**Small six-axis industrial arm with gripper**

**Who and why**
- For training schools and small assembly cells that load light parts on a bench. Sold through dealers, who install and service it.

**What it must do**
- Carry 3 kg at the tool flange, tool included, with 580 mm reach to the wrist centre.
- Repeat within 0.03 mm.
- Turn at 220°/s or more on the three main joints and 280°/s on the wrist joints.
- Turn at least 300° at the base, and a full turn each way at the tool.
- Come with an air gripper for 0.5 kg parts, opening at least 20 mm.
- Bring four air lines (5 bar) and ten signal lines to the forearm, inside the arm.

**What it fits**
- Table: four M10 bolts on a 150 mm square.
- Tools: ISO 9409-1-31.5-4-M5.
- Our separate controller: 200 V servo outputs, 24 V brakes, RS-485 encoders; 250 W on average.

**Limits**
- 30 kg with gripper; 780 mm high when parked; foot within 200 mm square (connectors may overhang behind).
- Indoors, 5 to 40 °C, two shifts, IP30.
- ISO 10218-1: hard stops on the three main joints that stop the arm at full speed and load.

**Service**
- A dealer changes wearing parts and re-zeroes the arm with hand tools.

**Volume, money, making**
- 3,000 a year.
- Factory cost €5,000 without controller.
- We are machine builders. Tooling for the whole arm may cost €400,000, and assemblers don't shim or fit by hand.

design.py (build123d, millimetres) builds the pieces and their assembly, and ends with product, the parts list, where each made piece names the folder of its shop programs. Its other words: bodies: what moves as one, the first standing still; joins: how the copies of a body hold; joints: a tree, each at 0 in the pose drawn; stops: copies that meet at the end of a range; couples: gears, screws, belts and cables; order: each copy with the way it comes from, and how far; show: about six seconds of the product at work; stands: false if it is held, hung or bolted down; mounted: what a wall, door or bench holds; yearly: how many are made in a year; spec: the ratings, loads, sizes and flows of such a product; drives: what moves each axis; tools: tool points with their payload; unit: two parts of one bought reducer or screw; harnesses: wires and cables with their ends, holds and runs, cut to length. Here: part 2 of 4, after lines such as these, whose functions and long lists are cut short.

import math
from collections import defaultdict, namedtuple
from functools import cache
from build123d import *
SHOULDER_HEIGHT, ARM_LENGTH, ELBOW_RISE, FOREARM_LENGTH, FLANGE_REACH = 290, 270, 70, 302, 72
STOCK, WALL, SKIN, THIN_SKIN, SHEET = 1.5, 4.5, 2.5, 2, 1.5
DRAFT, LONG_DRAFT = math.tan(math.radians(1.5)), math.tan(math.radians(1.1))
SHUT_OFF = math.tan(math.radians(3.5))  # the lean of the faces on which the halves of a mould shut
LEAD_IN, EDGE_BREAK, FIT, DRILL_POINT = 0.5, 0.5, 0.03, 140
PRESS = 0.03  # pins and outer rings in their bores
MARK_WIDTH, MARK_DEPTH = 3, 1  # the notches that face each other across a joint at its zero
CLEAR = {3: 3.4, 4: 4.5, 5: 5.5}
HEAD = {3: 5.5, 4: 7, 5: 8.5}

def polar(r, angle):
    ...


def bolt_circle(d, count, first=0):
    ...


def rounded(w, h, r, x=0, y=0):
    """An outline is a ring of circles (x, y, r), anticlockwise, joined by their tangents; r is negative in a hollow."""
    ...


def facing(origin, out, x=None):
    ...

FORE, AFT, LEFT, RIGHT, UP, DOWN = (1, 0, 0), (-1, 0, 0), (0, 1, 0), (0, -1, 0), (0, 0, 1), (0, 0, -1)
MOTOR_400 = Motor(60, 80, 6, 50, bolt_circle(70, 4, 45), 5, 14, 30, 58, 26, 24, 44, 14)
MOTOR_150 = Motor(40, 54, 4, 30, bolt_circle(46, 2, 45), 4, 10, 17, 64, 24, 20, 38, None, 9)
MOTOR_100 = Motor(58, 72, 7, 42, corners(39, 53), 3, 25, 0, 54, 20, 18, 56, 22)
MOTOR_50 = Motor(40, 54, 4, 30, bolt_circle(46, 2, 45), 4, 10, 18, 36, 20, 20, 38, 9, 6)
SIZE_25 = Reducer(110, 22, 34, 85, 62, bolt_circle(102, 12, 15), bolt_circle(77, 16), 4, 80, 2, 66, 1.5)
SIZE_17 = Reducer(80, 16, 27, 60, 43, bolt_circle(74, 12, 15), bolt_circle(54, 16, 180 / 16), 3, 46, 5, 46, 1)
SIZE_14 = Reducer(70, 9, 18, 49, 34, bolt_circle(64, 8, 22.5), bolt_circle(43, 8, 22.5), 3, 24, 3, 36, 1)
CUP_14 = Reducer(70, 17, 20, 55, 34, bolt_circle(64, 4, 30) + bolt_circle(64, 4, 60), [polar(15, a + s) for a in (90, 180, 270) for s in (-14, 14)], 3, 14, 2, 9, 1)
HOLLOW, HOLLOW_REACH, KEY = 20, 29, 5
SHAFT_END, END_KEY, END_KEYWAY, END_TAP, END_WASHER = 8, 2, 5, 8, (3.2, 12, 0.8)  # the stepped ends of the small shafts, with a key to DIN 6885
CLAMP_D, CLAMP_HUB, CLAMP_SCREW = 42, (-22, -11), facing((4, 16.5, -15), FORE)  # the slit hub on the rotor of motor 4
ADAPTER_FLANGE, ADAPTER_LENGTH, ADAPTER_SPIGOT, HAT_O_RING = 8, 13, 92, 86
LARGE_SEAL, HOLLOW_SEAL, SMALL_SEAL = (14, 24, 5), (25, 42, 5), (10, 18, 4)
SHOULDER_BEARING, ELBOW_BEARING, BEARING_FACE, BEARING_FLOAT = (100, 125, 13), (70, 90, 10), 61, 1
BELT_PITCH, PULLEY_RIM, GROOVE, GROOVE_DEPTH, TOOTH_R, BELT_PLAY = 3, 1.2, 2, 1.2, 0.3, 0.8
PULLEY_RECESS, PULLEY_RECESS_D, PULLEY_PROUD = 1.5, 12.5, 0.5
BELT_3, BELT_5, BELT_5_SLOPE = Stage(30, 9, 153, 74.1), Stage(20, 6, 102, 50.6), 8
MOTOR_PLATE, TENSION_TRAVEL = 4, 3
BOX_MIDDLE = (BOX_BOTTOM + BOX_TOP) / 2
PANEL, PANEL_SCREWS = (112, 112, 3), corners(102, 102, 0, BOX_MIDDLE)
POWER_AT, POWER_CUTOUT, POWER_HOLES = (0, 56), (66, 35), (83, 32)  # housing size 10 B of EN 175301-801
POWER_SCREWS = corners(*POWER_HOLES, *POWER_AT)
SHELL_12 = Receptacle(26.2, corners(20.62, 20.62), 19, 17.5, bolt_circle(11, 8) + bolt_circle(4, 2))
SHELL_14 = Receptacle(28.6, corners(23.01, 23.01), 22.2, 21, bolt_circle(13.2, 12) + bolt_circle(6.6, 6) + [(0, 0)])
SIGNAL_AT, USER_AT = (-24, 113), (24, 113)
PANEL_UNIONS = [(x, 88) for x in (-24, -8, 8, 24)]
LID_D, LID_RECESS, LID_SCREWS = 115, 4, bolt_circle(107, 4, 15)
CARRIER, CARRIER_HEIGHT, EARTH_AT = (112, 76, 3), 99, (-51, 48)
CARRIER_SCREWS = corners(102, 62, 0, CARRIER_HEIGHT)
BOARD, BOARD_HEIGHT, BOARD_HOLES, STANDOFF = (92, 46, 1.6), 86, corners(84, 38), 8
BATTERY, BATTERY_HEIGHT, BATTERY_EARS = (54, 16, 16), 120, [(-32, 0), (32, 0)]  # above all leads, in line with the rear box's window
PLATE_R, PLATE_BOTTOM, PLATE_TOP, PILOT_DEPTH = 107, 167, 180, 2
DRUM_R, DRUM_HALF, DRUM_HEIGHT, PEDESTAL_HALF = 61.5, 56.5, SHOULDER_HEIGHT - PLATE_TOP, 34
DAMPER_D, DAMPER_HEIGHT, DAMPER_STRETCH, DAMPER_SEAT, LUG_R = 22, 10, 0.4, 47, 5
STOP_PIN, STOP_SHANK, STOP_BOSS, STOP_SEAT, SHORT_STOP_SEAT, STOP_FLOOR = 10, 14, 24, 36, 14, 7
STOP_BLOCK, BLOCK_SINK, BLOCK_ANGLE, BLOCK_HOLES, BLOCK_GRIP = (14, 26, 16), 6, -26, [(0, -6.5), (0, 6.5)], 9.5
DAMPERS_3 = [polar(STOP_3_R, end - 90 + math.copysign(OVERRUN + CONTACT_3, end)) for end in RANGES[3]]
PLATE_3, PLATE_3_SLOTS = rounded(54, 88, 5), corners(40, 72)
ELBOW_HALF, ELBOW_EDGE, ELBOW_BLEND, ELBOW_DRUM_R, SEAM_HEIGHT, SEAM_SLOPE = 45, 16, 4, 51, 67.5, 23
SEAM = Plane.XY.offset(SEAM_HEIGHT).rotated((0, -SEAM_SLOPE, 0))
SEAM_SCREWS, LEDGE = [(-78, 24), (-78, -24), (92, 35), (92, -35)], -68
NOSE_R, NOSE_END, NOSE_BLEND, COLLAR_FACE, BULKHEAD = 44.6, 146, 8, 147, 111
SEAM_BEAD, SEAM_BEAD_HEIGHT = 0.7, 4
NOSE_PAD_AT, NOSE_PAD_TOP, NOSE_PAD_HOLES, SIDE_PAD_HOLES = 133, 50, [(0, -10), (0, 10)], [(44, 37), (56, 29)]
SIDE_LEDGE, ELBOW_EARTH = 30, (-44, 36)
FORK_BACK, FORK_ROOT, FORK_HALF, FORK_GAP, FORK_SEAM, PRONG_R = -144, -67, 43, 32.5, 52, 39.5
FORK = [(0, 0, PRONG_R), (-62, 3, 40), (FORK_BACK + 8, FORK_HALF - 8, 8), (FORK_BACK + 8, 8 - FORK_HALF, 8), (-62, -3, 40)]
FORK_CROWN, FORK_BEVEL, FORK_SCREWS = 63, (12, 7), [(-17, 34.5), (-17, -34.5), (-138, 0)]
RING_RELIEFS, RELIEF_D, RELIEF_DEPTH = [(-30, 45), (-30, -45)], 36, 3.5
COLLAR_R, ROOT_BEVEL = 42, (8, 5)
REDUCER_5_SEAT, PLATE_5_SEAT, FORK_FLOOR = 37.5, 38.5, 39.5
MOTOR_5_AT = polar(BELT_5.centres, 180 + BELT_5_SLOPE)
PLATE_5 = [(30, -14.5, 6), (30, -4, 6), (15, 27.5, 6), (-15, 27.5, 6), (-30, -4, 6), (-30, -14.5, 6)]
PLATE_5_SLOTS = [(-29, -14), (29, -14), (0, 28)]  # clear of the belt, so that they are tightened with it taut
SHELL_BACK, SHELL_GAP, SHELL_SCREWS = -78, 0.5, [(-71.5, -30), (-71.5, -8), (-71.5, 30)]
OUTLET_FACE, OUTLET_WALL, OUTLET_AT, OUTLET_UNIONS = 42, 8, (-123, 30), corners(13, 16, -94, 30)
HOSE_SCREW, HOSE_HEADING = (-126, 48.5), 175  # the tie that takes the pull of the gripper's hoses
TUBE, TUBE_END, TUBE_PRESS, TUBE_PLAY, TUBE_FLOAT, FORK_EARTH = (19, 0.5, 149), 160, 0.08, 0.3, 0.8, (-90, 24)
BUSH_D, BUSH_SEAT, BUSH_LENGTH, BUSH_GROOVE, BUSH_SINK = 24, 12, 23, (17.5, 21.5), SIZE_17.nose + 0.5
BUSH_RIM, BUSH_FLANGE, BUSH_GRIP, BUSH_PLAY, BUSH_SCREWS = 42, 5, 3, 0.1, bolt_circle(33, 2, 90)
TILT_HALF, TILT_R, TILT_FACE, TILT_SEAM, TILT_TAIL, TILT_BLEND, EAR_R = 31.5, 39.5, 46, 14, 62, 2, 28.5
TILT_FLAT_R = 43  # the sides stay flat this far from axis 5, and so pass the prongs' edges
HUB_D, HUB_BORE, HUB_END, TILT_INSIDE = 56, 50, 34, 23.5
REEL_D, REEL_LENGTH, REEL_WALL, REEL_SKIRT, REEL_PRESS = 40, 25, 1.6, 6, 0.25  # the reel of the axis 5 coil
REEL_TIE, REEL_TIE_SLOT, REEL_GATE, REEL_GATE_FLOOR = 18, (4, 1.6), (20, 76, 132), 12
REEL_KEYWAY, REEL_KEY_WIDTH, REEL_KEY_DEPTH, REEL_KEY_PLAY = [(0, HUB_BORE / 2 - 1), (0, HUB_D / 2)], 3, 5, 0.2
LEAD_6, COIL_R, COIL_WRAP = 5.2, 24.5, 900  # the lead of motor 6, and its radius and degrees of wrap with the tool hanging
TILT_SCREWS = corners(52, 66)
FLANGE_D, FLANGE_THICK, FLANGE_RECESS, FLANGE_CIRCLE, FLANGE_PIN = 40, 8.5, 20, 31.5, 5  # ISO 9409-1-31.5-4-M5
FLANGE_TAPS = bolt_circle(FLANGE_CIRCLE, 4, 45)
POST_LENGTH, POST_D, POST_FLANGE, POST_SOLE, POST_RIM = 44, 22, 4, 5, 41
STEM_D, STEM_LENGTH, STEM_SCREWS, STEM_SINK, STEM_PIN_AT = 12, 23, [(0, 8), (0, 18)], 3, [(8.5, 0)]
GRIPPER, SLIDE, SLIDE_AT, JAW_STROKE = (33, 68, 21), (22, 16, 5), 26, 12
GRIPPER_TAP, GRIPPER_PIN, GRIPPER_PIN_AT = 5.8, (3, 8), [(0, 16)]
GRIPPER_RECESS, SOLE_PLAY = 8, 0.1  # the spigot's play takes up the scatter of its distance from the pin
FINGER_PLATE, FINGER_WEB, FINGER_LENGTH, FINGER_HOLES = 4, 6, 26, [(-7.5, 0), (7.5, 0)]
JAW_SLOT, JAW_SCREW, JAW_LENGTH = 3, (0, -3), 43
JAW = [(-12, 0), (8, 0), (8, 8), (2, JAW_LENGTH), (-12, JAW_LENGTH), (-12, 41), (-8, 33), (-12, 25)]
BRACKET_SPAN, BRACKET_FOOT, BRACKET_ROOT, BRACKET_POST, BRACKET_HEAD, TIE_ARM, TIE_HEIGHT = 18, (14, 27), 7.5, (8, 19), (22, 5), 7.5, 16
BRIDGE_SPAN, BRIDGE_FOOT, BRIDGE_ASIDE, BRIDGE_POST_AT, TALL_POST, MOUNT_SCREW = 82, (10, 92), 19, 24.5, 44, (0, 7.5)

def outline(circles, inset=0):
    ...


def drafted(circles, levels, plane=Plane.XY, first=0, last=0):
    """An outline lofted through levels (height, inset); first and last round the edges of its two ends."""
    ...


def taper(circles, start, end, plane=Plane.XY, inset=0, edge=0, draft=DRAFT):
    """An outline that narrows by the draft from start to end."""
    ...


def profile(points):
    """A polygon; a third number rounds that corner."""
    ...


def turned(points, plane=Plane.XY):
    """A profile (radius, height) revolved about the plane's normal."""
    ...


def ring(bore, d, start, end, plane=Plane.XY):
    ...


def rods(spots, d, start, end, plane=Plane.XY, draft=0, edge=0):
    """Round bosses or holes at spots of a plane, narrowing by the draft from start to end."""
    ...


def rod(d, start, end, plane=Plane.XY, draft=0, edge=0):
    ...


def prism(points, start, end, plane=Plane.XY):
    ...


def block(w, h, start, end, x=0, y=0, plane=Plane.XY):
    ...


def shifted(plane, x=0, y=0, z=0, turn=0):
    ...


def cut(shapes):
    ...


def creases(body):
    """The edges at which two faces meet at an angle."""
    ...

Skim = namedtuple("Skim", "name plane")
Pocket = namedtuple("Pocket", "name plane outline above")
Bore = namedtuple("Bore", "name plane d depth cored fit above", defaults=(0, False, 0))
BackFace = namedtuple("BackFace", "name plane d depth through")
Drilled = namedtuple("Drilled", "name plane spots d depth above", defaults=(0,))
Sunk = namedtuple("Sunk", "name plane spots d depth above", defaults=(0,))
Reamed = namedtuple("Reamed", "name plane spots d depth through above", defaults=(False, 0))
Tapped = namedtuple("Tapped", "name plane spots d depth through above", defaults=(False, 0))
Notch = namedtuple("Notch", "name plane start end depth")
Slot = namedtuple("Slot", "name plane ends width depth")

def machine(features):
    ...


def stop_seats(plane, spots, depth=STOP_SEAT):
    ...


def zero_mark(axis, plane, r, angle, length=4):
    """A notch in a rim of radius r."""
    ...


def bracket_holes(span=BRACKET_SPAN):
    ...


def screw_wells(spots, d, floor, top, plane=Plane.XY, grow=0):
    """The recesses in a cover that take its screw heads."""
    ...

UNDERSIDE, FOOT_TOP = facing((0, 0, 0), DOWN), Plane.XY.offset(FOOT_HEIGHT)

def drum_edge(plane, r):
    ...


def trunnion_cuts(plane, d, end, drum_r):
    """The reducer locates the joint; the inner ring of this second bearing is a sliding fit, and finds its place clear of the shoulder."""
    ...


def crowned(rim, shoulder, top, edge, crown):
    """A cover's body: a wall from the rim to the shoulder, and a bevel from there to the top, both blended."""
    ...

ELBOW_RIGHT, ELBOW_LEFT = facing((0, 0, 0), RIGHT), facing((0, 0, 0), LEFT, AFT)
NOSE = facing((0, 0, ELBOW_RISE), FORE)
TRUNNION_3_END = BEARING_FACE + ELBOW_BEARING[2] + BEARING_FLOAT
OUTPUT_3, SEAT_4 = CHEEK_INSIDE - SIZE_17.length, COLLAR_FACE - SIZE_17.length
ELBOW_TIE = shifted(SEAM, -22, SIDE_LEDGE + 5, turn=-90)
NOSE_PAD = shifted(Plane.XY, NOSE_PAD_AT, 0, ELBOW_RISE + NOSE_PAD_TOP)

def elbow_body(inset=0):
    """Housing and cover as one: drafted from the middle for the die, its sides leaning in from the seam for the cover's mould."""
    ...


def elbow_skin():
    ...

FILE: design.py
@cache
def elbow_room():
    """The hollow of housing, drum and nose"""
    with BuildPart() as room:
        add(elbow_body(WALL))
        add(turned([(0, -30), (46, -30), (46, 52.5, 2), (31, 54, 9), (31, 95), (0, 95)], shifted(ELBOW_LEFT, turn=-90)))
        cut(rod(93, 60, OUTPUT_3 - 6 - STOCK, ELBOW_RIGHT))
        cut(block(40, 100, -12, 5, LEDGE - 20, 0, SEAM))
        cut([taper([(x, y, 5.5), (x, 1.3 * y, 7)], 5, -12, SEAM) for x, y in SEAM_SCREWS[2:]])
        cut(rods(DAMPERS_3[:1], STOP_BOSS, 50, DAMPER_SEAT - SHORT_STOP_SEAT - STOP_FLOOR, ELBOW_RIGHT))
        cut(taper(rounded(46, 24, 3, -29, SIDE_LEDGE + 12), -12, 5, SEAM, draft=0))
        add(turned([(0, 80), (38, 80), (38, BULKHEAD - STOCK), (19.5, BULKHEAD - STOCK), (19.5, SEAT_4 + 4.5), (39, SEAT_4 + 4.5), (39, 170), (0, 170)], NOSE))
    return room.part


@cache
def elbow_casting():
    with BuildPart() as casting:
        add(elbow_skin())
        cut(elbow_room())
    return casting.part


ELBOW_CUTS = [
    *trunnion_cuts(ELBOW_LEFT, ELBOW_BEARING[0], TRUNNION_3_END, ELBOW_DRUM_R),
    Bore("seat of the screw heads", ELBOW_LEFT.offset(6 - OUTPUT_3), 61, 0, above=2),
    Skim("drum end", ELBOW_RIGHT.offset(DRUM_HALF)),
    drum_edge(ELBOW_RIGHT, ELBOW_DRUM_R),
    Bore("reducer 3 seat", ELBOW_RIGHT.offset(OUTPUT_3 + PILOT_DEPTH), SIZE_17.spline, PILOT_DEPTH, 0, True),
    Drilled("reducer 3 screws", ELBOW_RIGHT.offset(OUTPUT_3), SIZE_17.taps, CLEAR[3], 6),
    Sunk("damper seats", ELBOW_RIGHT.offset(DAMPER_SEAT), DAMPERS_3, DAMPER_D + 1, 0, 2),
    stop_seats(ELBOW_RIGHT.offset(DAMPER_SEAT), DAMPERS_3, SHORT_STOP_SEAT),
    Tapped("gauge screws of axis 3", ELBOW_RIGHT.offset(DAMPER_SEAT + 2), SIDE_PAD_HOLES, 3, 5),
    zero_mark(3, ELBOW_RIGHT.offset(DRUM_HALF), ELBOW_DRUM_R - DRUM_HALF * LONG_DRAFT, 90),
    Skim("nose end", NOSE.offset(NOSE_END)),
    Bore("room for reducer 4", NOSE.offset(NOSE_END), SIZE_17.d + 1.5, NOSE_END - SEAT_4 - 3, 38),
    Bore("reducer 4 seat", NOSE.offset(SEAT_4 + 3), SIZE_17.spline, 3, 38, True),
    Bore("seat of seal and motor 4", NOSE.offset(SEAT_4), MOTOR_100.pilot, SEAT_4 - BULKHEAD + 2, 38, True),
    BackFace("motor 4 face", NOSE.offset(SEAT_4), MOTOR_100.corner + 1, SEAT_4 - BULKHEAD, MOTOR_100.pilot),
    Drilled("reducer 4 screws", NOSE.offset(SEAT_4), SIZE_17.taps, CLEAR[3], SEAT_4 - BULKHEAD),
    Tapped("motor 4 screws", shifted(NOSE, z=SEAT_4 + 3, turn=90), MOTOR_100.bolts, 3, SEAT_4 + 3 - BULKHEAD, True),
    zero_mark(4, NOSE.offset(NOSE_END), NOSE_R - 0.4, 180),
    Pocket("gauge pad of axis 4", NOSE_PAD, rounded(22, 42, 5.5), 2),
    Tapped("gauge screws of axis 4", NOSE_PAD, NOSE_PAD_HOLES, 4, 6),
    Pocket("cover face", SEAM, rounded(226, 112, 11, 9, 0), 8),
    Tapped("cover screws", SEAM, SEAM_SCREWS, 3, 8),
    Tapped("cable bracket", ELBOW_TIE, bracket_holes(), 3, 8),
    Tapped("earth screw", SEAM, [ELBOW_EARTH], 4, 8.5),
]


def make_elbow_housing():
    with BuildPart() as housing:
        add(elbow_casting())
        machine(ELBOW_CUTS)
    return housing.part


def elbow_cover_body(inset=0):
    """z = 0 is the seam."""
    with BuildPart() as body:
        add(SEAM.to_local_coords(elbow_body(inset)))
        split(bisect_by=Plane.XY.offset(-inset / 5))
    return body.solid()


def elbow_cover_wells(floor, grow=0):
    """Two notches at the back and two wells at the front"""
    notches = [taper([(x, y, 3.3), (x - 14, y, 3.3)], floor, 70, inset=-grow, draft=-LONG_DRAFT) for x, y in SEAM_SCREWS[:2]]
    return notches + screw_wells(SEAM_SCREWS[2:], 6.6, floor, 70, grow=grow)


def seam_bead():
    """The raised band round the cover's rim."""
    with BuildPart() as bead:
        add(SEAM.to_local_coords(elbow_body(-SEAM_BEAD)))
        split(bisect_by=Plane.XY)
        split(bisect_by=Plane.XY.offset(SEAM_BEAD_HEIGHT), keep=Keep.BOTTOM)
    return bead.solid()


def make_elbow_cover():
    with BuildPart() as room:
        add(elbow_cover_body(SKIN))
        cut(elbow_cover_wells(0, 1.7))
    with BuildPart() as cover:
        add([elbow_cover_body(), seam_bead()])
        cut(room.part)
        cut(elbow_cover_wells(SKIN))
        cut(rods(SEAM_SCREWS, CLEAR[3], -1, 5))
    return cover.part


# ---------------------------------------------------------------- Forearm and wrist; the origin is the wrist centre

COLLAR = facing((COLLAR_FACE - FOREARM_LENGTH, 0, 0), AFT)
BUSH_SHOULDER = COLLAR.offset(-BUSH_SINK - BUSH_FLANGE)
FORK_LEFT = facing((0, 0, 0), LEFT)
FORK_TOP = Plane.XY.offset(OUTLET_FACE)
MOTOR_5_SEAT = shifted(Plane.XZ, *MOTOR_5_AT, PLATE_5_SEAT)
SEAM_INSET = FORK_SEAM * LONG_DRAFT


def root_bevels(reach=1):
    """Between the prongs, top and bottom slope down to the root; they lean a little for the die."""
    run, drop = ROOT_BEVEL
    top = FORK_HALF + reach * drop
    return [prism([(FORK_ROOT - (reach + 1) * run, s * top), (FORK_ROOT + run, s * (FORK_HALF - 2 * drop)), (FORK_ROOT + run, s * top)],
                  -FORK_GAP - 4, FORK_GAP - 3, Plane.XZ.rotated((-1.3 * s, 0, 0))) for s in (1, -1)]


@cache
def fork_casting():
    rim, seat = FORK_SEAM + STOCK, FORK_GAP + STOCK
    with BuildPart() as casting:
        add(drafted(FORK, [(-rim, rim * LONG_DRAFT), (0, 0), (rim, rim * LONG_DRAFT)], Plane.XZ))
        add(turned([(0, STOCK + 2.5), (COLLAR_R, STOCK), (COLLAR_R, -15), (0, -15)], shifted(COLLAR, turn=90)))
        cut(prism([(FORK_ROOT, -FORK_GAP, 3), (50, -FORK_GAP), (50, 60), (SHELL_BACK - (60 - seat) * SHUT_OFF, 60), (SHELL_BACK, seat), (FORK_ROOT - 1.3, seat)], -50, 50))
        cut(taper(FORK, rim + 1, FORK_FLOOR, Plane.XZ, SEAM_INSET + 4, 2))
        cut(taper(rounded(63, 72, 6, -107.5, -2), -rim - 1, FORK_GAP, Plane.XZ, edge=2, draft=LONG_DRAFT))  # room for motor 5
        add([taper([(x, y, 4.5), (x, 1.03 * y, 3.6) if y else (x - 1, y, 3.6)], FORK_FLOOR - 1, rim, Plane.XZ) for x, y in FORK_SCREWS])
        add(rods(FORK_SCREWS[2:], 10, FORK_GAP + 1, -rim, Plane.XZ, LONG_DRAFT))
        cut(rods(RING_RELIEFS, RELIEF_D + 2, FORK_GAP - 1, FORK_GAP + RELIEF_DEPTH, Plane.XZ, 0.25))
        cut(root_bevels())
    return casting.part


FORK_CUTS = [
    Skim("left cover face", FORK_LEFT.offset(FORK_SEAM)),
    Pocket("shell seat", FORK_LEFT.offset(FORK_GAP), rounded(22, 112, 9, SHELL_BACK + 11, 0), 2),
    Tapped("left cover screw", FORK_LEFT.offset(FORK_SEAM), FORK_SCREWS[2:], 3, 8),
    Tapped("shell screws", FORK_LEFT.offset(FORK_GAP), SHELL_SCREWS, 3, 7),
    Skim("right cover face", Plane.XZ.offset(FORK_SEAM)),
    Bore("reducer 5 seat", Plane.XZ.offset(FORK_SEAM), SIZE_14.d, FORK_SEAM - REDUCER_5_SEAT, 0, True),
    Bore("way for its output", Plane.XZ.offset(REDUCER_5_SEAT), SIZE_14.spline + 3, 5.5),
    Pocket("motor pad", MOTOR_5_SEAT, rounded(66, 56, 6, 0.5, 6.5), 14),
    Pocket("its two ears", MOTOR_5_SEAT, rounded(76, 30, 6, 0, -6.5), 14),
    Pocket("motor window", MOTOR_5_SEAT.offset(-8.5), rounded(44, 41.5, 4.5), 8.5),
    Tapped("reducer 5 screws", Plane.XZ.offset(REDUCER_5_SEAT), SIZE_14.bolts, 3, 5, True),
    Tapped("motor plate", MOTOR_5_SEAT, PLATE_5_SLOTS, 3, 7),
    Tapped("earth screw", Plane.XZ.offset(FORK_FLOOR), [FORK_EARTH], 4, FORK_FLOOR - FORK_GAP, True),
    Tapped("right cover screws", Plane.XZ.offset(FORK_SEAM), FORK_SCREWS, 3, 8),
    Skim("collar face", COLLAR),
    Bore("reducer 4 seat", COLLAR, SIZE_17.pilot, BUSH_SINK + BUSH_FLANGE, 0, True),
    Bore("bush seat", BUSH_SHOULDER, BUSH_D, 13, 0, True),
    Tapped("bush screws", BUSH_SHOULDER, BUSH_SCREWS, 3, 7.5, True),
    zero_mark(4, COLLAR, COLLAR_R, 0),
    Tapped("reducer 4 screws", COLLAR, SIZE_17.bolts, 3, 10),
    Pocket("outlet face", FORK_TOP, rounded(56, 46, 6, -110, 35), 2),
    Drilled("user socket", FORK_TOP, [OUTLET_AT], SHELL_12.cutout, OUTLET_WALL + 2),
    Tapped("its screws", shifted(FORK_TOP, *OUTLET_AT), SHELL_12.screws, 3, 5),
    Tapped("tie mount", FORK_TOP, [HOSE_SCREW], 3, 5.5),
    Tapped("air unions", FORK_TOP, OUTLET_UNIONS, 8, OUTLET_WALL + 1, True),
    Notch("zero mark of axis 5", Plane.XY.offset(PRONG_R), (0, 2 - FORK_GAP), (0, -2.5 - FORK_GAP), MARK_DEPTH + FORK_GAP * LONG_DRAFT),
]


def make_forearm_fork():
    with BuildPart() as fork:
        add(fork_casting())
        machine(FORK_CUTS)
    return fork.part


SHELL_DEPTH = FORK_SEAM - FORK_GAP
SHELL_END = Plane(origin=(SHELL_BACK + SHELL_GAP, 0, 0), z_dir=(1, 0, SHUT_OFF))  # the open end leans with the fork's cast face


def wrist_shell_body(inset=0):
    with BuildPart() as body:
        add(drafted(FORK, [(inset, SEAM_INSET + 0.4 + inset), (SHELL_DEPTH + inset, SEAM_INSET + inset)]))
        cut(rods(RING_RELIEFS, RELIEF_D + 2 + 2 * inset, inset - 1, RELIEF_DEPTH + inset, draft=0.25))
    return body.solid()


def make_wrist_shell():
    """The left prong; z = 0 is its face toward the tilt body."""
    with BuildPart() as room:
        add(wrist_shell_body(SKIN))
        fillet([e for e in creases(room.part) if e.center().Z < SHELL_DEPTH], SKIN / 2)
        cut([taper([(x, y, 3.6), (x, 1.2 * y, 3)], SHELL_DEPTH, 0, draft=-LONG_DRAFT) for x, y in FORK_SCREWS[:2]])
    with BuildPart() as shell:
        add(wrist_shell_body())
        cut(room.part)
        split(bisect_by=SHELL_END)
        cut(rod(HUB_D + 1.5, -1, 5))
        cut(rods(SHELL_SCREWS, CLEAR[3], -1, 5))
        cut(rods(FORK_SCREWS[:2], 4, SHELL_DEPTH - 4, SHELL_DEPTH))
        cut(rods(FORK_SCREWS[:2], 3.6, SHELL_DEPTH - 4, 6, draft=LONG_DRAFT))
    return shell.part


@cache
def forearm_cover_body(inset=0):
    width, drop = FORK_BEVEL
    height, edge = FORK_CROWN - FORK_SEAM - inset, SEAM_INSET + inset
    top = [(x + 14, y - math.copysign(10, y), r + 10) if x < -100 else (x, y, r) for x, y, r in FORK]
    return crowned(Plane.XY.offset(-inset) * outline(FORK, edge), Plane.XY.offset(height - drop + 0.45 * inset) * outline(FORK, edge + 0.15),
                   Plane.XY.offset(height) * outline(top, width + 0.3 * inset), 3 - inset, 4 - inset)


def screw_notches(floor, grow=0):
    return [taper([(x, y, 3.2), (x, 1.3 * y, 3.2) if y else (x - 10, y, 3.2)], floor, 12, inset=-grow, draft=-DRAFT) for x, y in FORK_SCREWS]


def make_forearm_cover():
    with BuildPart() as room:
        add(forearm_cover_body(THIN_SKIN))
        cut(screw_notches(0, 1.6))
    with BuildPart() as cover:
        add(forearm_cover_body())
        cut(room.part)
        cut(screw_notches(THIN_SKIN))
        cut(rods(FORK_SCREWS, CLEAR[3], -1, 5))
    return cover.part


TILT_BACK, TILT_FRONT = facing((-TILT_SEAM, 0, 0), AFT), facing((TILT_FACE, 0, 0), FORE, UP)
OUTPUT_5 = REDUCER_5_SEAT + SIZE_14.ring - SIZE_14.length


@cache
def tilt_room():
    """Room for drive 6"""
    with BuildPart() as room:
        add(taper(rounded(49.5, 58, 5, -2.25, 0), 40, -38, TILT_BACK, draft=0))
        add(rod(CUP_14.spline - 3, -22.2, 25, TILT_FRONT))
    return room.part


@cache
def tilt_skin():
    side, edge = [(0, 0, TILT_R), (-TILT_SEAM + 0.5, 37.2, 2), (-TILT_SEAM + 0.5, -37.2, 2)], TILT_HALF * LONG_DRAFT
    with BuildPart() as skin:
        add(turned([(0, -36), (CUP_14.d / 2, -36), (CUP_14.d / 2, STOCK), (0, STOCK + 1)], TILT_FRONT))
        cut([turned([(0, TILT_HALF), (TILT_FLAT_R, TILT_HALF), (TILT_FLAT_R + 3.5, 36), (0, 36)], plane) for plane in (Plane.XZ, FORK_LEFT)])
        add(drafted(side, [(-TILT_HALF, edge), (0, 0), (TILT_HALF, edge)], Plane.XZ))
        add(turned([(0, -TILT_HALF), (EAR_R, -TILT_HALF), (EAR_R + edge, 0), (EAR_R, TILT_HALF), (HUB_D / 2, TILT_HALF), (HUB_D / 2 - 0.2, HUB_END), (0, HUB_END)], FORK_LEFT))
        fillet([e for e in skin.edges().filter_by(GeomType.BSPLINE) if abs(math.hypot((e @ 0.5).Y, (e @ 0.5).Z) - CUP_14.d / 2) < 0.05 and abs((e @ 0.5).Y) < TILT_HALF], TILT_BLEND)
    return skin.part


@cache
def tilt_casting():
    with BuildPart() as casting:
        add(tilt_skin())
        cut(tilt_room())
    return casting.part


TILT_CUTS = [
    Bore("cable hub", FORK_LEFT.offset(HUB_END), HUB_BORE, 10, 0, True),
    Slot("keyway for the reel", FORK_LEFT.offset(HUB_END), REEL_KEYWAY, REEL_KEY_WIDTH, REEL_KEY_DEPTH),
    Bore("seat of the screw heads", FORK_LEFT.offset(-TILT_INSIDE), HUB_BORE - 0.5, 0, above=15),
    Bore("reducer 5 seat", Plane.XZ.offset(TILT_HALF), SIZE_14.spline, TILT_HALF - OUTPUT_5, 0, True),
    Drilled("reducer 5 screws", Plane.XZ.offset(OUTPUT_5), SIZE_14.taps, CLEAR[3], OUTPUT_5 - TILT_INSIDE),
    Skim("reducer 6 face", TILT_FRONT),
    Bore("reducer 6 seat", TILT_FRONT, CUP_14.spline, 22.2, 50, True),
    Tapped("reducer 6 screws", TILT_FRONT, CUP_14.bolts, 3, 9),
    *[Pocket("cover face", TILT_BACK, rounded(80, 17, 5.5, 0, y), 3) for y in (-33.2, 33.2)],
    Tapped("cover screws", TILT_BACK, TILT_SCREWS, 3, 8),
    zero_mark(5, Plane.XZ.offset(TILT_HALF), TILT_R - TILT_HALF * LONG_DRAFT, 90),
]


def make_tilt_body():
    with BuildPart() as body:
        add(tilt_casting())
        machine(TILT_CUTS)
    return body.part


def reel_room():
    r, mouth = REEL_D / 2 - REEL_WALL, HUB_BORE / 2 - REEL_WALL
    return turned([(0, -REEL_SKIRT), (mouth + 0.1, -REEL_SKIRT), (mouth, 0), (r + 0.2, 0, 1.5), (r - 0.1, REEL_LENGTH), (0, REEL_LENGTH)])


def reel_slots():
    side = facing((0, 0, REEL_TIE), FORE, LEFT)
    return [block(*REEL_TIE_SLOT, REEL_D / 4, HUB_D / 2, y=s * (LEAD_6 + REEL_TIE_SLOT[1]) / 2, plane=side) for s in (1, -1)]


def reel_gate():
    return taper([(*polar(5.5, REEL_GATE[1]), 5), *[(*polar(REEL_D, angle), 5) for angle in REEL_GATE]], REEL_LENGTH + 1, REEL_GATE_FLOOR, edge=3, draft=0.08)


def reel_key():
    inner, outer = (HUB_BORE - REEL_WALL) / 2, HUB_D / 2 - 1
    return taper(rounded(REEL_KEY_WIDTH - REEL_KEY_PLAY, outer - inner, 0.5, 0, (inner + outer) / 2), 0, RECESS_PLAY - REEL_KEY_DEPTH, edge=0.3, draft=LONG_DRAFT)


def make_cable_reel():
    """Pressed and keyed into the tilt body's hub, and shut in by the cover.
    The lead of motor 6 is coiled round it like a torsion spring, is tied along its round wall, and goes in by the gate"""
    r, skirt = REEL_D / 2, (HUB_BORE + REEL_PRESS) / 2
    with BuildPart() as reel:
        add(turned([(0, -REEL_SKIRT), (skirt - 0.4, -REEL_SKIRT), (skirt - 0.05, 1 - REEL_SKIRT), (skirt, 0), (HUB_D / 2 - 0.2, 0), (HUB_D / 2 - 0.25, REEL_WALL, 0.6),
                    (r + 0.2, REEL_WALL, 4), (r - 0.1, REEL_LENGTH, 1), (0, REEL_LENGTH)]))
        add(reel_key())
        cut(reel_room())
        cut(reel_gate())
        cut(reel_slots())
    return reel.part


@cache
def tilt_cover_body(inset=0):
    """z = 0 is the seam; the corners are fluted for the screws."""
    height, crown = TILT_TAIL - TILT_SEAM, 85
    with BuildPart() as body:
        add(taper(rounded(2 * TILT_HALF - 0.4, 77.4, 7), -inset / 4, height + 5, inset=inset, draft=0.035))
        add(rod(2 * (crown - inset), -50, 50, facing((0, 0, height - crown), FORE)), mode=Mode.INTERSECT)
        fillet(body.faces().sort_by(Axis.Z)[-1].edges(), 4 - inset)
        cut([taper(rounded(29, 29, 4.5, x + math.copysign(10, x), y + math.copysign(10, y)), SKIN * (1 - inset / THIN_SKIN), height + 5, inset=-inset, draft=-DRAFT)
             for x, y in TILT_SCREWS])
    return body.solid()


def ear_notch():
    return rod(2 * EAR_R + 1.2, -40, 40, facing((0, 0, -TILT_SEAM), FORE))


def make_tilt_cover():
    with BuildPart() as room:
        add(tilt_cover_body(THIN_SKIN))
        fillet([e for e in creases(room.part) if e.center().Z > THIN_SKIN], THIN_SKIN / 2)
    with BuildPart() as cover:
        add(tilt_cover_body())
        cut(room.part)
        cut(ear_notch())
        cut(rods(TILT_SCREWS, CLEAR[3], -1, 5))
    return cover.part


# ---------------------------------------------------------------- Turned and milled pieces

RECESS_PLAY, MOTOR_NOSE = 0.2, 3
ADAPTER_MOTOR_SIDE = UNDERSIDE.offset(ADAPTER_LENGTH)
ADAPTER_CUTS = [Drilled("reducer screws", UNDERSIDE.offset(ADAPTER_FLANGE), SIZE_25.bolts, CLEAR[4], ADAPTER_FLANGE),
                Tapped("motor screws", ADAPTER_MOTOR_SIDE, MOTOR_400.bolts, 5, 7.2)]  # blind, to keep the grease in


def step_down(d, mouth, floor, inside=True, play=FIT):
    """A bore or spigot in a turned profile: its lead-in at the mouth, and its wall as far as the floor."""
    r = d / 2 if inside else (d - play) / 2
    return [(r + (LEAD_IN if inside else -LEAD_IN), mouth), (r, mouth + math.copysign(LEAD_IN, floor - mouth)), (r, floor)]


ADAPTER_WEB = (-SIZE_25.nose - RECESS_PLAY, MOTOR_NOSE + RECESS_PLAY - ADAPTER_LENGTH)
ADAPTER_OUTSIDE = [*step_down(ADAPTER_SPIGOT, -ADAPTER_LENGTH, -ADAPTER_FLANGE, False), (SIZE_25.d / 2, -ADAPTER_FLANGE), (SIZE_25.d / 2, 0)]
ADAPTER_MOTOR_BORE = [*step_down(MOTOR_400.pilot, -ADAPTER_LENGTH, ADAPTER_WEB[1]), *step_down(LARGE_SEAL[1], ADAPTER_WEB[1], ADAPTER_WEB[0])]
ADAPTER_REDUCER_BORE = step_down(SIZE_25.pilot, 0, ADAPTER_WEB[0])


def make_drive_adapter():
    """Joins motor and reducer of axes 1 and 2"""
    with BuildPart() as adapter:
        add(turned(ADAPTER_OUTSIDE + ADAPTER_REDUCER_BORE + ADAPTER_MOTOR_BORE[::-1]))
        machine(ADAPTER_CUTS)
    return adapter.part


def pulley_r(stage):
    return stage.teeth * BELT_PITCH / math.tau - 0.38


def pulley_length(stage):
    return PULLEY_RIM + stage.width + BELT_PLAY


def pulley_seat(stage):
    """The length of the shaft's keyed end; the hub stands proud of it, so that the end screw clamps it to the shoulder."""
    return pulley_length(stage) - PULLEY_RECESS - PULLEY_PROUD

def pulley_bore(stage):
    length, bore, recess = pulley_length(stage), SHAFT_END / 2, PULLEY_RECESS_D / 2
    return [(bore + 0.3, length), (bore, length - 0.3), (bore, PULLEY_RECESS + 0.3), (bore + 0.3, PULLEY_RECESS), (recess, PULLEY_RECESS), (recess, 0)]


def keyway(start, end):
    return block(END_KEYWAY, END_KEY, start, end, END_KEYWAY / 2)


def make_pulley(stage):
    """Keyed HTD 3M pulley with one rim; the two of a stage face opposite ways"""
    r, length = pulley_r(stage), pulley_length(stage)
    with BuildPart() as pulley:
        add(rod(2 * r + 4, 0, PULLEY_RIM))
        with BuildSketch(Plane.XY.offset(PULLEY_RIM)) as teeth:
            Circle(r)
            with PolarLocations(r - GROOVE_DEPTH + GROOVE / 2, stage.teeth):
                Circle(GROOVE / 2, mode=Mode.SUBTRACT)
            fillet(teeth.vertices(), TOOTH_R)
        extrude(amount=length - PULLEY_RIM)
        cut([turned([(0, length), *pulley_bore(stage), (0, 0)]), keyway(0, length)])
    return pulley.part


def make_elbow_pulley():
    return make_pulley(BELT_3)


def make_wrist_pulley():
    return make_pulley(BELT_5)


FLANGE_OUTSIDE = step_down(FLANGE_D, 0, -FLANGE_THICK, False)
FLANGE_SPIGOT = step_down(CUP_14.pilot, -FLANGE_THICK - CUP_14.nose, -FLANGE_THICK, False)
FLANGE_BORE = step_down(FLANGE_RECESS, 0, -6)
FLANGE_PIN_AT = [(FLANGE_CIRCLE / 2, 0)]
FLANGE_CUTS = [Tapped("tool screws", Plane.XY, FLANGE_TAPS, 5, FLANGE_THICK, True), Reamed("tool pin", Plane.XY, FLANGE_PIN_AT, FLANGE_PIN, 5),
               Drilled("reducer screws", Plane.XY, CUP_14.taps, CLEAR[3], FLANGE_THICK), Sunk("their heads", Plane.XY, CUP_14.taps, 6, 3.5),
               zero_mark(6, Plane.XY, FLANGE_D / 2, 180, FLANGE_THICK + 0.2)]


def make_tool_flange():
    """z = 0 is the tool face, to ISO 9409-1-31.5-4-M5."""
    with BuildPart() as flange:
        add(turned([*FLANGE_OUTSIDE, *FLANGE_SPIGOT[::-1], (0, FLANGE_SPIGOT[0][1]), (0, FLANGE_BORE[-1][1]), *FLANGE_BORE[::-1]]))
        machine(FLANGE_CUTS)
    return flange.part


POST_END = POST_LENGTH - POST_SOLE
POST_BACK = facing((0, 0, POST_END), AFT, LEFT)
POST_OUTSIDE = [(POST_D / 2, POST_END), (POST_D / 2, POST_FLANGE), (POST_RIM / 2, POST_FLANGE), (POST_RIM / 2, 0)]
POST_SPIGOT = step_down(FLANGE_RECESS, -3, 0, False)
POST_CUTS = [Drilled("flange screws", UNDERSIDE, FLANGE_TAPS, CLEAR[5], POST_FLANGE), Reamed("flange pin", UNDERSIDE, FLANGE_PIN_AT, FLANGE_PIN - PRESS, POST_FLANGE, True),
             Reamed("seat of the stem", Plane.XY.offset(POST_END), [(0, 0)], STEM_D, STEM_LENGTH + 1), Reamed("sole pin", Plane.XY.offset(POST_END), STEM_PIN_AT, GRIPPER_PIN[0], 5),
             Sunk("screw heads", POST_BACK.offset(POST_D / 2), STEM_SCREWS, 8, STEM_SINK), Drilled("stem screws", POST_BACK.offset(POST_D / 2), STEM_SCREWS, CLEAR[4], 7)]


def make_gripper_post():
    """It is screwed to the flange before the sole closes the way to its screws."""
    with BuildPart() as post:
        add(turned([(0, POST_END), *POST_OUTSIDE, *POST_SPIGOT[::-1], (0, POST_SPIGOT[0][1])]))
        machine(POST_CUTS)
    return post.part


SOLE_OUTSIDE = [*step_down(STEM_D, POST_END - STEM_LENGTH, POST_END, False), (POST_RIM / 2, POST_END), (POST_RIM / 2, POST_LENGTH)]
SOLE_FOOT = step_down(GRIPPER_RECESS, POST_LENGTH + 2, POST_LENGTH, False, SOLE_PLAY)
SOLE_CUTS = [Drilled("gripper screws", Plane.XY.offset(POST_LENGTH), FLANGE_TAPS, CLEAR[4], POST_SOLE),
             Reamed("pins", Plane.XY.offset(POST_LENGTH), GRIPPER_PIN_AT + STEM_PIN_AT, GRIPPER_PIN[0] - PRESS, POST_SOLE, True)]
STEM_TAPS = Tapped("stem screws", POST_BACK.offset(STEM_D / 2), STEM_SCREWS, 4, STEM_D, True)


def make_gripper_sole():
    """The post's lower flange, which stays on the gripper; its stem goes up into the post"""
    with BuildPart() as sole:
        add(turned([(0, SOLE_OUTSIDE[0][1]), *SOLE_OUTSIDE, *SOLE_FOOT[::-1], (0, SOLE_FOOT[0][1])]))
        machine([*SOLE_CUTS, STEM_TAPS])
    return sole.part


FINGER = [(-SLIDE[0] / 2, 0), (SLIDE[0] / 2, 0), (SLIDE[0] / 2, FINGER_PLATE), (FINGER_WEB / 2, FINGER_PLATE), (FINGER_WEB / 2, FINGER_LENGTH),
          (-FINGER_WEB / 2, FINGER_LENGTH), (-FINGER_WEB / 2, FINGER_PLATE), (-SLIDE[0] / 2, FINGER_PLATE)]
FINGER_CUTS = [Drilled("slide screws", Plane.XY.offset(FINGER_PLATE), FINGER_HOLES, CLEAR[3], FINGER_PLATE), Tapped("jaw screw", Plane.XY.offset(FINGER_LENGTH), [JAW_SCREW], 3, 8)]


def make_finger():
    with BuildPart() as finger:
        extrude(Plane.XZ * profile(FINGER), amount=SLIDE[1] / 2, both=True)
        machine(FINGER_CUTS)
    return finger.part


JAW_CUTS = [Pocket("slot for the finger", UNDERSIDE.offset(-JAW_SLOT), rounded(FINGER_WEB + 0.2, 34, 2.6), JAW_SLOT),
            Sunk("screw head", Plane.XY.offset(JAW_LENGTH), [JAW_SCREW], 6, JAW_LENGTH - 9), Drilled("screw", UNDERSIDE.offset(-JAW_SLOT), [(0, -JAW_SCREW[1])], CLEAR[3], 7)]


def make_jaw():
    with BuildPart() as jaw:
        extrude(Plane.YZ * profile(JAW), amount=SLIDE[0] / 2, both=True)
        machine(JAW_CUTS)
    return jaw.part


BLOCK_CUTS = [Sunk("screw heads", Plane.XY.offset(STOP_BLOCK[2]), BLOCK_HOLES, 9.5, STOP_BLOCK[2] - BLOCK_GRIP), Drilled("screws", Plane.XY.offset(BLOCK_GRIP), BLOCK_HOLES, CLEAR[5], BLOCK_GRIP)]


def make_stop_block():
    """The stop of axis 1; it is let into the swing plate, whose flanks take the blow."""
    with BuildPart() as stop:
        Box(*STOP_BLOCK, align=(Align.CENTER, Align.CENTER, Align.MIN))
        machine(BLOCK_CUTS)
    return stop.part


PULLER_THREAD = Tapped("puller thread", Plane.XY.offset(DAMPER_HEIGHT), [(0, 0)], 4, 6)


def stop_pin_profile(seat, stock=0):
    """From the neck, which carries the damper, to the lead-in of the shank."""
    neck, shank, top = STOP_PIN / 2, STOP_SHANK / 2 + stock, DAMPER_HEIGHT
    return [(neck - 1, top), (neck, top - 1), (neck, 0), (neck + 0.5, -0.8), (shank, -1.2), (shank, 1.5 - seat), (shank - LEAD_IN - stock, -seat)]


def make_stop_pin(seat=STOP_SEAT):
    """z = 0 is the mouth of its seat. The neck bends before the casting gives; a puller screws into its end."""
    with BuildPart() as pin:
        add(turned([(0, DAMPER_HEIGHT), *stop_pin_profile(seat), (0, -seat)]))
        machine([PULLER_THREAD])
    return pin.part


def make_short_stop_pin():
    return make_stop_pin(SHORT_STOP_SEAT)


BUSH_BORE, SADDLE_R, SADDLE_EDGE = TUBE[0] / 2 - TUBE[1], 11.5, -5
BUSH_OUTSIDE = [(SADDLE_R, BUSH_LENGTH), (SADDLE_R, BUSH_SEAT + 1), ((BUSH_D - BUSH_PLAY) / 2, BUSH_SEAT), ((BUSH_D - BUSH_PLAY) / 2, BUSH_FLANGE), (BUSH_RIM / 2, BUSH_FLANGE), (BUSH_RIM / 2, 0)]
BUSH_MOUTH = [(BUSH_BORE + 1, BUSH_LENGTH), (BUSH_BORE, BUSH_LENGTH - 2)]
BUSH_SOCKET = step_down(TUBE[0] + TUBE_PLAY, 0, TUBE_END + TUBE_FLOAT - COLLAR_FACE - BUSH_SINK)
BUSH_CUTS = [Sunk("screw heads", UNDERSIDE, BUSH_SCREWS, 6.5, BUSH_FLANGE - BUSH_GRIP), Drilled("screws", UNDERSIDE, BUSH_SCREWS, CLEAR[3], BUSH_FLANGE),
             Pocket("open side of the saddle", facing((SADDLE_EDGE, 0, BUSH_SEAT + 9), FORE), rounded(36, 14, 5.5), SADDLE_R - SADDLE_EDGE)]


def make_harness_bush():
    """Turns with the fork on the front end of the guide tube. Its screwed flange sets its depth and clocks the saddle to which the harness is tied"""
    with BuildPart() as bush:
        add(turned([*BUSH_OUTSIDE, *BUSH_SOCKET, (BUSH_BORE, BUSH_SOCKET[-1][1]), *BUSH_MOUTH[::-1]]))
        cut(ring(2 * SADDLE_R - 1, BUSH_D, *BUSH_GROOVE))
        machine(BUSH_CUTS)
    return bush.part


def make_guide_tube():
    """PTFE-coated; keeps the harness off the fast shafts of axis 4"""
    with BuildPart() as tube:
        with BuildSketch():
            Circle(TUBE[0] / 2)
            Circle(TUBE[0] / 2 - TUBE[1], mode=Mode.SUBTRACT)
        extrude(amount=TUBE[2])
    return tube.part


FLARE_D, FLARE_LENGTH, FLARE_PILOT, FLARE_NOSE, FLARE_GRIP, FLARE_SCREWS = 42, 24, 24, 2, 19, bolt_circle(33, 2, 90)
FLARE_FLOOR, TRUMPET_R = BULKHEAD - (MOTOR_100.stator + MOTOR_100.brake + MOTOR_100.encoder) - TUBE_END + TUBE[2], 36
FLARE_OUTSIDE = [*step_down(FLARE_PILOT, -FLARE_NOSE, 0, False), (FLARE_D / 2, 0), (FLARE_D / 2, FLARE_LENGTH)]
FLARE_SEAT = step_down(TUBE[0] - TUBE_PRESS, -FLARE_NOSE, FLARE_FLOOR)
FLARE_THROAT = (BUSH_BORE - 0.1, FLARE_FLOOR + 1)
FLARE_LIP = (FLARE_THROAT[0] + TRUMPET_R - math.sqrt(TRUMPET_R ** 2 - (FLARE_LENGTH - FLARE_THROAT[1]) ** 2), FLARE_LENGTH)
FLARE_CUTS = [Sunk("screw heads", Plane.XY.offset(FLARE_LENGTH), FLARE_SCREWS, 6, FLARE_LENGTH - FLARE_GRIP), Drilled("screws", Plane.XY.offset(FLARE_GRIP), FLARE_SCREWS, CLEAR[3], FLARE_GRIP)]


def make_tube_flare():
    """Holds the guide tube still on the tail of motor 4. Its trumpet bears the harness, and its throat stands proud of the tube's edge"""
    with BuildPart() as flare:
        with BuildSketch(Plane.XZ):
            with BuildLine():
                Polyline(FLARE_THROAT, (FLARE_THROAT[0], FLARE_FLOOR), *FLARE_SEAT[::-1], *FLARE_OUTSIDE, FLARE_LIP)
                TangentArc(FLARE_THROAT, FLARE_LIP, tangent=(0, 1))
            make_face()
        revolve(axis=Axis.Z)
        machine(FLARE_CUTS)
    return flare.part


# ---------------------------------------------------------------- Sheet pieces: outline, thickness, round holes as (spots, d), and windows

Flat = namedtuple("Flat", "outline thickness holes windows", defaults=((),))


def tension_slots(spots, m, angle):
    dx, dy = polar(TENSION_TRAVEL / 2, angle)
    return [[(x - dx, y - dy, CLEAR[m] / 2), (x + dx, y + dy, CLEAR[m] / 2)] for x, y in spots]


def around(centres, spots):
    return [(x + u, y + v) for x, y in centres for u, v in spots]


PANEL_FLAT = Flat(rounded(*PANEL[:2], 5, 0, BOX_MIDDLE), PANEL[2],
                  [(PANEL_SCREWS, CLEAR[3]), (POWER_SCREWS, CLEAR[4]), ([SIGNAL_AT], SHELL_14.cutout), ([USER_AT], SHELL_12.cutout), (PANEL_UNIONS, 8.4)], [rounded(*POWER_CUTOUT, 2, *POWER_AT)])
SOCKET_SCREWS = around([SIGNAL_AT], SHELL_14.screws) + around([USER_AT], SHELL_12.screws)
PANEL_CUTS = [Tapped("sockets", Plane.XY.offset(PANEL[2]), SOCKET_SCREWS, 3, PANEL[2], True)]
CARRIER_FLAT = Flat(rounded(*CARRIER[:2], 5, 0, CARRIER_HEIGHT), CARRIER[2], [(CARRIER_SCREWS, CLEAR[4])])
CARRIER_CUTS = [Reamed("standoffs", shifted(Plane.XY, 0, BOARD_HEIGHT, CARRIER[2]), BOARD_HOLES, 4.2, CARRIER[2], True),
                Tapped("battery", shifted(Plane.XY, 0, BATTERY_HEIGHT, CARRIER[2]), BATTERY_EARS, 3, CARRIER[2], True)]
PLATE_3_FLAT = Flat(PLATE_3, MOTOR_PLATE, [([(0, 0)], MOTOR_150.pilot - 1)], tension_slots(PLATE_3_SLOTS, 4, 90))
PLATE_5_FLAT = Flat(PLATE_5, MOTOR_PLATE, [([(0, 0)], MOTOR_50.pilot - 1)], tension_slots(PLATE_5_SLOTS, 3, 0))
MOTOR_PLATE_CUTS = [Bore("motor pilot", UNDERSIDE, MOTOR_50.pilot, MOTOR_PLATE + 0.3, MOTOR_50.pilot - 1, True), Tapped("motor screws", UNDERSIDE, [(x, -y) for x, y in MOTOR_50.bolts], 4, MOTOR_PLATE, True)]


def flat_piece(flat, features=()):
    with BuildPart() as piece:
        with BuildSketch():
            add(outline(flat.outline))
            for spots, d in flat.holes:
                with Locations(spots):
                    Circle(d / 2, mode=Mode.SUBTRACT)
            for window in flat.windows:
                cut(outline(window))
        extrude(amount=flat.thickness)
        machine(features)
    return piece.part


def make_connector_plate():
    return flat_piece(PANEL_FLAT, PANEL_CUTS)


def make_board_carrier():
    return flat_piece(CARRIER_FLAT, CARRIER_CUTS)


def make_elbow_motor_plate():
    return flat_piece(PLATE_3_FLAT, MOTOR_PLATE_CUTS)


def make_wrist_motor_plate():
    return flat_piece(PLATE_5_FLAT, MOTOR_PLATE_CUTS)


def disc(d, thickness, spots, hole):
    with BuildPart() as piece:
        with BuildSketch():
            Circle(d / 2)
            with Locations(spots):
                Circle(hole / 2, mode=Mode.SUBTRACT)
        extrude(amount=thickness)
    return piece.part


def make_bottom_lid():
    return disc(LID_D, SHEET, LID_SCREWS, CLEAR[3])


def make_damper():
    """Polyurethane of 95 Shore A, stretched onto its pin."""
    return disc(DAMPER_D, DAMPER_HEIGHT, [(0, 0)], STOP_PIN - DAMPER_STRETCH)


def make_cable_bracket(foot=BRACKET_FOOT, span=BRACKET_SPAN, height=BRACKET_POST[1], post_at=0):
    """A foot and a post with a T head, to which the harness is tied"""
    width, root = BRACKET_POST[0], BRACKET_ROOT
    with BuildPart() as bracket:
        add(flat_piece(Flat(rounded(*foot, 2), SHEET, [(bracket_holes(span), CLEAR[3])])))
        side = [(0, 0), (root + 2 * SHEET, 0, 2 * SHEET), (root + 2 * SHEET, height), (root + SHEET, height), (root + SHEET, SHEET, SHEET), (0, SHEET)]
        extrude(Plane.XZ.offset(-post_at) * profile(side), amount=width / 2, both=True)
        extrude(Plane.YZ.offset(root + SHEET) * outline(rounded(*BRACKET_HEAD, 1, post_at, height - BRACKET_HEAD[1] / 2)), amount=SHEET, dir=FORE)
    return bracket.part


def make_tall_bracket():
    """Holds the harness upright in the shoulder's column, away from the heat of motor 2"""
    return make_cable_bracket(height=TALL_POST)


def make_cable_bridge():
    """Holds the harness just below axis 2, upright and in the plane in which its loop swings"""
    return make_cable_bracket(BRIDGE_FOOT, BRIDGE_SPAN, post_at=BRIDGE_POST_AT)


def make_encoder_board():
    return flat_piece(Flat(rounded(*BOARD[:2], 2), BOARD[2], [(BOARD_HOLES, 3.2)]))


# ---------------------------------------------------------------- Bought: servo motors; z = 0 is the flange, the shaft points to +z


def motor_length(m):
    return m.stator + m.brake + m.encoder


def motor_sockets(m):
    """The mouths of the power and the encoder socket."""
    return [facing((m.flat, y, 7 - motor_length(m)), FORE) if m.flat else facing((0, y, -motor_length(m)), DOWN, LEFT) for y in (-7.5, 7.5)]


def motor_bearing_size(m):
    return {10: (10, 19, 5), 14: (14, 28, 7), 25: (25, 37, 7)}[m.shaft]


def motor_bearing_places(m):
    return [-motor_bearing_size(m)[2] - (2 if m.reach else 1 - CLAMP_HUB[0]), 1 - m.stator]


def motor_case(m, start, end):
    if not m.reach:
        return rod(m.side, start, end)
    half = m.side / 2
    land = (math.hypot(*m.bolts[0]) - HEAD[m.screw] / 2 - 0.4) * math.sqrt(2) - half
    return prism([(half, -land), (half, land), (land, half), (-land, half), (-half, land), (-half, -land), (-land, -half), (land, -half)], start, end)


def magnets(m, gap=0):
    front, back = motor_bearing_places(m)
    _, d, width = motor_bearing_size(m)
    return rod(d + 3 + 2 * gap, back + width + 1.5 - gap, front - 1.5 + gap)


def brake_disc(m, gap=0):
    return rod(0.75 * m.side + 2 * gap, -m.stator - 7 - gap, -m.stator - 4 + gap)


def code_disc(m, gap=0):
    return rod(m.shaft + 4 + 2 * gap, -m.stator - m.brake - 5 - gap, -m.stator - m.brake - 3 + gap)


def make_stator(m):
    with BuildPart() as stator:
        add(rod(m.corner, -m.flange, 0))
        if m.reach:
            add(block(m.side, m.side, -m.flange, 0), mode=Mode.INTERSECT)
        add(motor_case(m, -m.stator, -m.flange))
        add(turned([(0, MOTOR_NOSE), *step_down(m.pilot, MOTOR_NOSE, 0, False), (0, 0)]))
        if not m.reach:
            cut([ring(m.pilot + 5, 61, -3.5, 0), rod(CLAMP_D + 2, CLAMP_HUB[0] - 0.5, CLAMP_HUB[1] + 1), rod(7, 0, m.side / 2, CLAMP_SCREW)])
        _, d, width = motor_bearing_size(m)
        cut([rod(d, z, z + width) for z in motor_bearing_places(m)])
        cut([magnets(m, 0.5), rod(m.shaft + 1, -m.stator, MOTOR_NOSE), *rods(m.bolts, CLEAR[m.screw], -m.flange, 0)])
    return stator.part


def stepped_shaft(d, tail, end, seat, plane=Plane.XY):
    """A shaft whose end is turned down, keyed and tapped; the key is drawn as part of it"""
    with BuildPart() as shaft:
        add(turned([(0, end), *step_down(SHAFT_END, end, end - seat, False), ((d - FIT) / 2, end - seat), ((d - FIT) / 2, tail), (0, tail)], plane))
        add(block(END_KEY, END_KEY - FIT / 3, end - seat, end, END_KEYWAY - 0.2 - END_KEY / 2, plane=plane))
        cut(rod(3, end - END_TAP, end, plane))
    return shaft.solid()


def make_rotor(m):
    tail = -m.stator - m.brake - 4
    with BuildPart() as rotor:
        if m.seat:
            add(stepped_shaft(m.shaft, tail, m.reach, m.seat))
        elif m.reach:
            add(turned([(0, m.reach), *step_down(m.shaft, m.reach, tail, False), (0, tail)]))
            add(block(4, KEY - FIT, m.reach - 16, m.reach - 1, m.shaft / 2))
            cut(rod(5, m.reach - 11, m.reach))
        else:
            back, mouth = CLAMP_HUB
            add([rod(m.shaft - FIT, tail, back), rod(CLAMP_D, back, mouth)])
            cut(turned([(0, mouth), *step_down(m.shaft, mouth, back + 1.8), (0, back + 1.8)]))
            cut([block(1, CLAMP_D, back + 2, mouth, 0, CLAMP_D / 2), block(CLAMP_D, CLAMP_D, back + 2, back + 3, 0, CLAMP_D / 2)])
            cut([rod(6, 0, 12, CLAMP_SCREW), rod(CLEAR[3], -4, 0, CLAMP_SCREW), rod(3, -20, -4, CLAMP_SCREW)])
        add([magnets(m), brake_disc(m), code_disc(m)])
        if not m.reach:
            cut(rod(HOLLOW, tail - 1, 0))
    return rotor.part


def make_brake(m):
    with BuildPart() as brake:
        add(motor_case(m, -m.stator - m.brake, -m.stator))
        cut([brake_disc(m, 0.3), rod(m.shaft + 1, -m.stator - m.brake, -m.stator)])
    return brake.part


def make_encoder(m):
    front, tail = -m.stator - m.brake, -motor_length(m)
    with BuildPart() as encoder:
        add(rod(m.cap, front, tail, edge=2))
        if m.flat:
            cut(block(30, m.cap, tail, front, m.flat + 15))
        cut([code_disc(m, 0.5), rod(m.shaft + 1, front - 4, front)])
        if not m.reach:
            cut([rod(HOLLOW, tail, front), rod(FLARE_PILOT, tail, tail + FLARE_NOSE + RECESS_PLAY), *rods(FLARE_SCREWS, 3, tail, tail + 7.5)])
        cut([block(w, h, -depth, 0, plane=mouth) for mouth, (w, h, depth) in zip(motor_sockets(m), ((10.2, 7.2, 6), (10.3, 4.4, 3)))])
    return encoder.part


def make_ring(bore, d, width):
    """A ball bearing, lip seal or bush."""
    with BuildPart() as piece:
        add(ring(bore, d, 0, width))
        chamfer(piece.edges().filter_by(GeomType.CIRCLE), 0.3)
    return piece.part


def raceway(r, middle, size):
    """The balls or crossed rollers, as a V between the two rings"""
    return [(r, middle - size), (r - size, middle), (r, middle + size)]


def make_bearing_ring(size, outer):
    bore, d, width = size
    r = (bore + d) / 4 + (FIT if outer else 0)
    seat = (d if outer else bore) / 2
    with BuildPart() as piece:
        add(turned([(r, 0), *raceway(r, width / 2, width / 5), (r, width), (seat, width, 0.6), (seat, 0, 0.6)]))
    return piece.part


# ---------------------------------------------------------------- Bought: strain wave reducers; z = 0 is the hat's back, the circular spline lies toward +z

HAT_FLANGE, CUP_WALL = 2.5, 0.6


def make_roller_ring(g):
    r = g.spline / 2 + 1.5
    with BuildPart() as piece:
        add(turned([(r, HAT_FLANGE), *raceway(r, (g.ring + HAT_FLANGE) / 2, g.ring / 7), (r, g.ring), *step_down(g.d, g.ring, HAT_FLANGE, False)]))
        cut(rods(g.bolts, CLEAR[g.screw], 0, g.ring))
    return piece.part


def o_ring_groove(bore, cord, face, way):
    return ring(bore - 0.35 * cord, bore + 2.35 * cord, face, face + way * 0.8 * cord)


def make_flexspline(g, shaft=0):
    """With a shaft, its back carries the input's sealed bearings."""
    r = g.teeth / 2
    inner = [(r - CUP_WALL, HAT_FLANGE), (shaft / 2, HAT_FLANGE), (shaft / 2, -g.nose)] if shaft else [(r - CUP_WALL, -g.nose)]
    with BuildPart() as hat:
        add(turned([*step_down(g.pilot, -g.nose, 0, False), (g.d / 2 - 0.1, 0), (g.d / 2 - 0.1, HAT_FLANGE), (r, HAT_FLANGE), (r, g.length - 1), (r - CUP_WALL, g.length - 1), *inner]))
        cut(rods(g.bolts, CLEAR[g.screw], 0, HAT_FLANGE))
        if not shaft:
            cut(o_ring_groove(HAT_O_RING, g.cord, 0, 1))
    return hat.part


def tap_depth(g):
    return 2 * g.screw + 1


def make_circular_spline(g):
    r, teeth, back = g.spline / 2 + 1.5 - FIT, g.teeth / 2 + FIT, HAT_FLANGE + 0.5
    with BuildPart() as spline:
        add(turned([(teeth + 1, back), (r, back), *raceway(r, (g.ring + HAT_FLANGE) / 2, g.ring / 7), (r, g.ring - 0.5), *step_down(g.spline, g.length, g.ring - 0.5, False)[::-1],
                    (teeth, g.length), (teeth, g.ring), (teeth + 1, g.ring)]))
        cut([o_ring_groove(g.o_ring, g.cord, g.length, -1), *rods(g.taps, g.screw, g.length - tap_depth(g), g.length)])
    return spline.part


def make_wave_generator(g, shaft=0, reach=0, seat=0):
    """The cam with its thin bearing: on a keyed hub, on an input shaft of that reach, or on a hollow shaft."""
    with BuildPart() as cam:
        add(rod(g.teeth - 2 * CUP_WALL - 2 * FIT, g.ring, g.length - 2))
        if reach:
            add(stepped_shaft(shaft, -g.ring, reach, seat, UNDERSIDE))
            add(rod(shaft + 6, HAT_FLANGE + 0.05, g.ring))
        elif shaft:
            end = g.length + HOLLOW_REACH
            add(turned([(0, end), *step_down(shaft, end, 0.5 - g.nose, False), (0, 0.5 - g.nose)]))
            add(rod(shaft + 6, HAT_FLANGE + 0.05, g.ring))
            cut(rod(HOLLOW, -g.nose, end))
        else:
            m = MOTOR_400
            add(rod(26, 1, g.ring))
            cut([rod(m.shaft, 1, m.reach - ADAPTER_LENGTH), block(4.6, KEY, 1, m.reach - ADAPTER_LENGTH, m.shaft / 2), rod(CLEAR[5], 1, g.length), rod(30, g.ring + 2, g.length), rod(12, g.ring, g.length)])
    return cam.part


# The cup reducer of axis 6; z = 0 is the face of the tilt body
CUP_OUTPUT, CUP_CAM, CUP_WEB = FLANGE_REACH - FLANGE_THICK - TILT_FACE, (-11, -4), 2


def make_wrist_ring():
    g, r = CUP_14, FLANGE_D / 2 + 2
    with BuildPart() as piece:
        add(turned([(r, 0), *raceway(r, 12, 2.5), (r, g.ring), (27.5, g.ring), (28, g.ring - 2), (g.d / 2 - 0.6, g.ring - 2), (g.d / 2, g.ring - 2.6), (g.d / 2, 0)]))
        cut(rods(g.bolts, CLEAR[3], 0, g.ring))
        cut(block(6, 1, g.ring - 0.5, g.ring, -r - 3.5))  # index line of axis 6
    return piece.part


def make_wrist_spline():
    g, m, seal = CUP_14, MOTOR_50, MOTOR_NOSE + RECESS_PLAY - CUP_14.length
    with BuildPart() as spline:
        add(turned([*step_down(g.spline, -g.length, 0, False), (g.teeth / 2 + FIT, 0), (g.teeth / 2 + FIT, CUP_CAM[0] - 0.5), (7, CUP_CAM[0] - 0.5), (7, seal + SMALL_SEAL[2]),
                    *step_down(SMALL_SEAL[1], seal, seal + SMALL_SEAL[2])[::-1], *step_down(m.pilot, -g.length, seal)[::-1]]))
        cut(rods(m.bolts, m.screw, -g.length, 8 - g.length))
    return spline.part


def make_wrist_cup():
    g, r, teeth = CUP_14, FLANGE_D / 2 + 2 - FIT, CUP_14.teeth / 2
    floor = CUP_OUTPUT - g.nose - RECESS_PLAY
    with BuildPart() as cup:
        add(turned([(teeth - CUP_WALL, CUP_CAM[0]), (teeth, CUP_CAM[0]), (teeth, 7), (r, 7), *raceway(r, 12, 2.5), (r, g.ring), (FLANGE_D / 2, g.ring), (FLANGE_D / 2, CUP_OUTPUT),
                    *step_down(g.pilot, CUP_OUTPUT, floor), (3.5, floor), (3.5, 7), (teeth - CUP_WALL, 7)]))
        cut([o_ring_groove(g.o_ring, g.cord, CUP_OUTPUT - g.nose, -1), *rods(g.taps, 3, CUP_OUTPUT - tap_depth(g), CUP_OUTPUT)])
    return cup.part


def make_wrist_cam():
    m, end = MOTOR_50, MOTOR_50.reach - CUP_14.length
    with BuildPart() as cam:
        add([rod(CUP_14.teeth - 2 * CUP_WALL - 2 * FIT, *CUP_CAM), rod(14, CUP_CAM[1], CUP_WEB)])
        cut([rod(m.shaft + 0.5, CUP_CAM[0], end - m.seat + RECESS_PLAY), rod(SHAFT_END, CUP_CAM[0], end), keyway(CUP_CAM[0], end), rod(CLEAR[3], end, CUP_WEB)])
    return cam.part
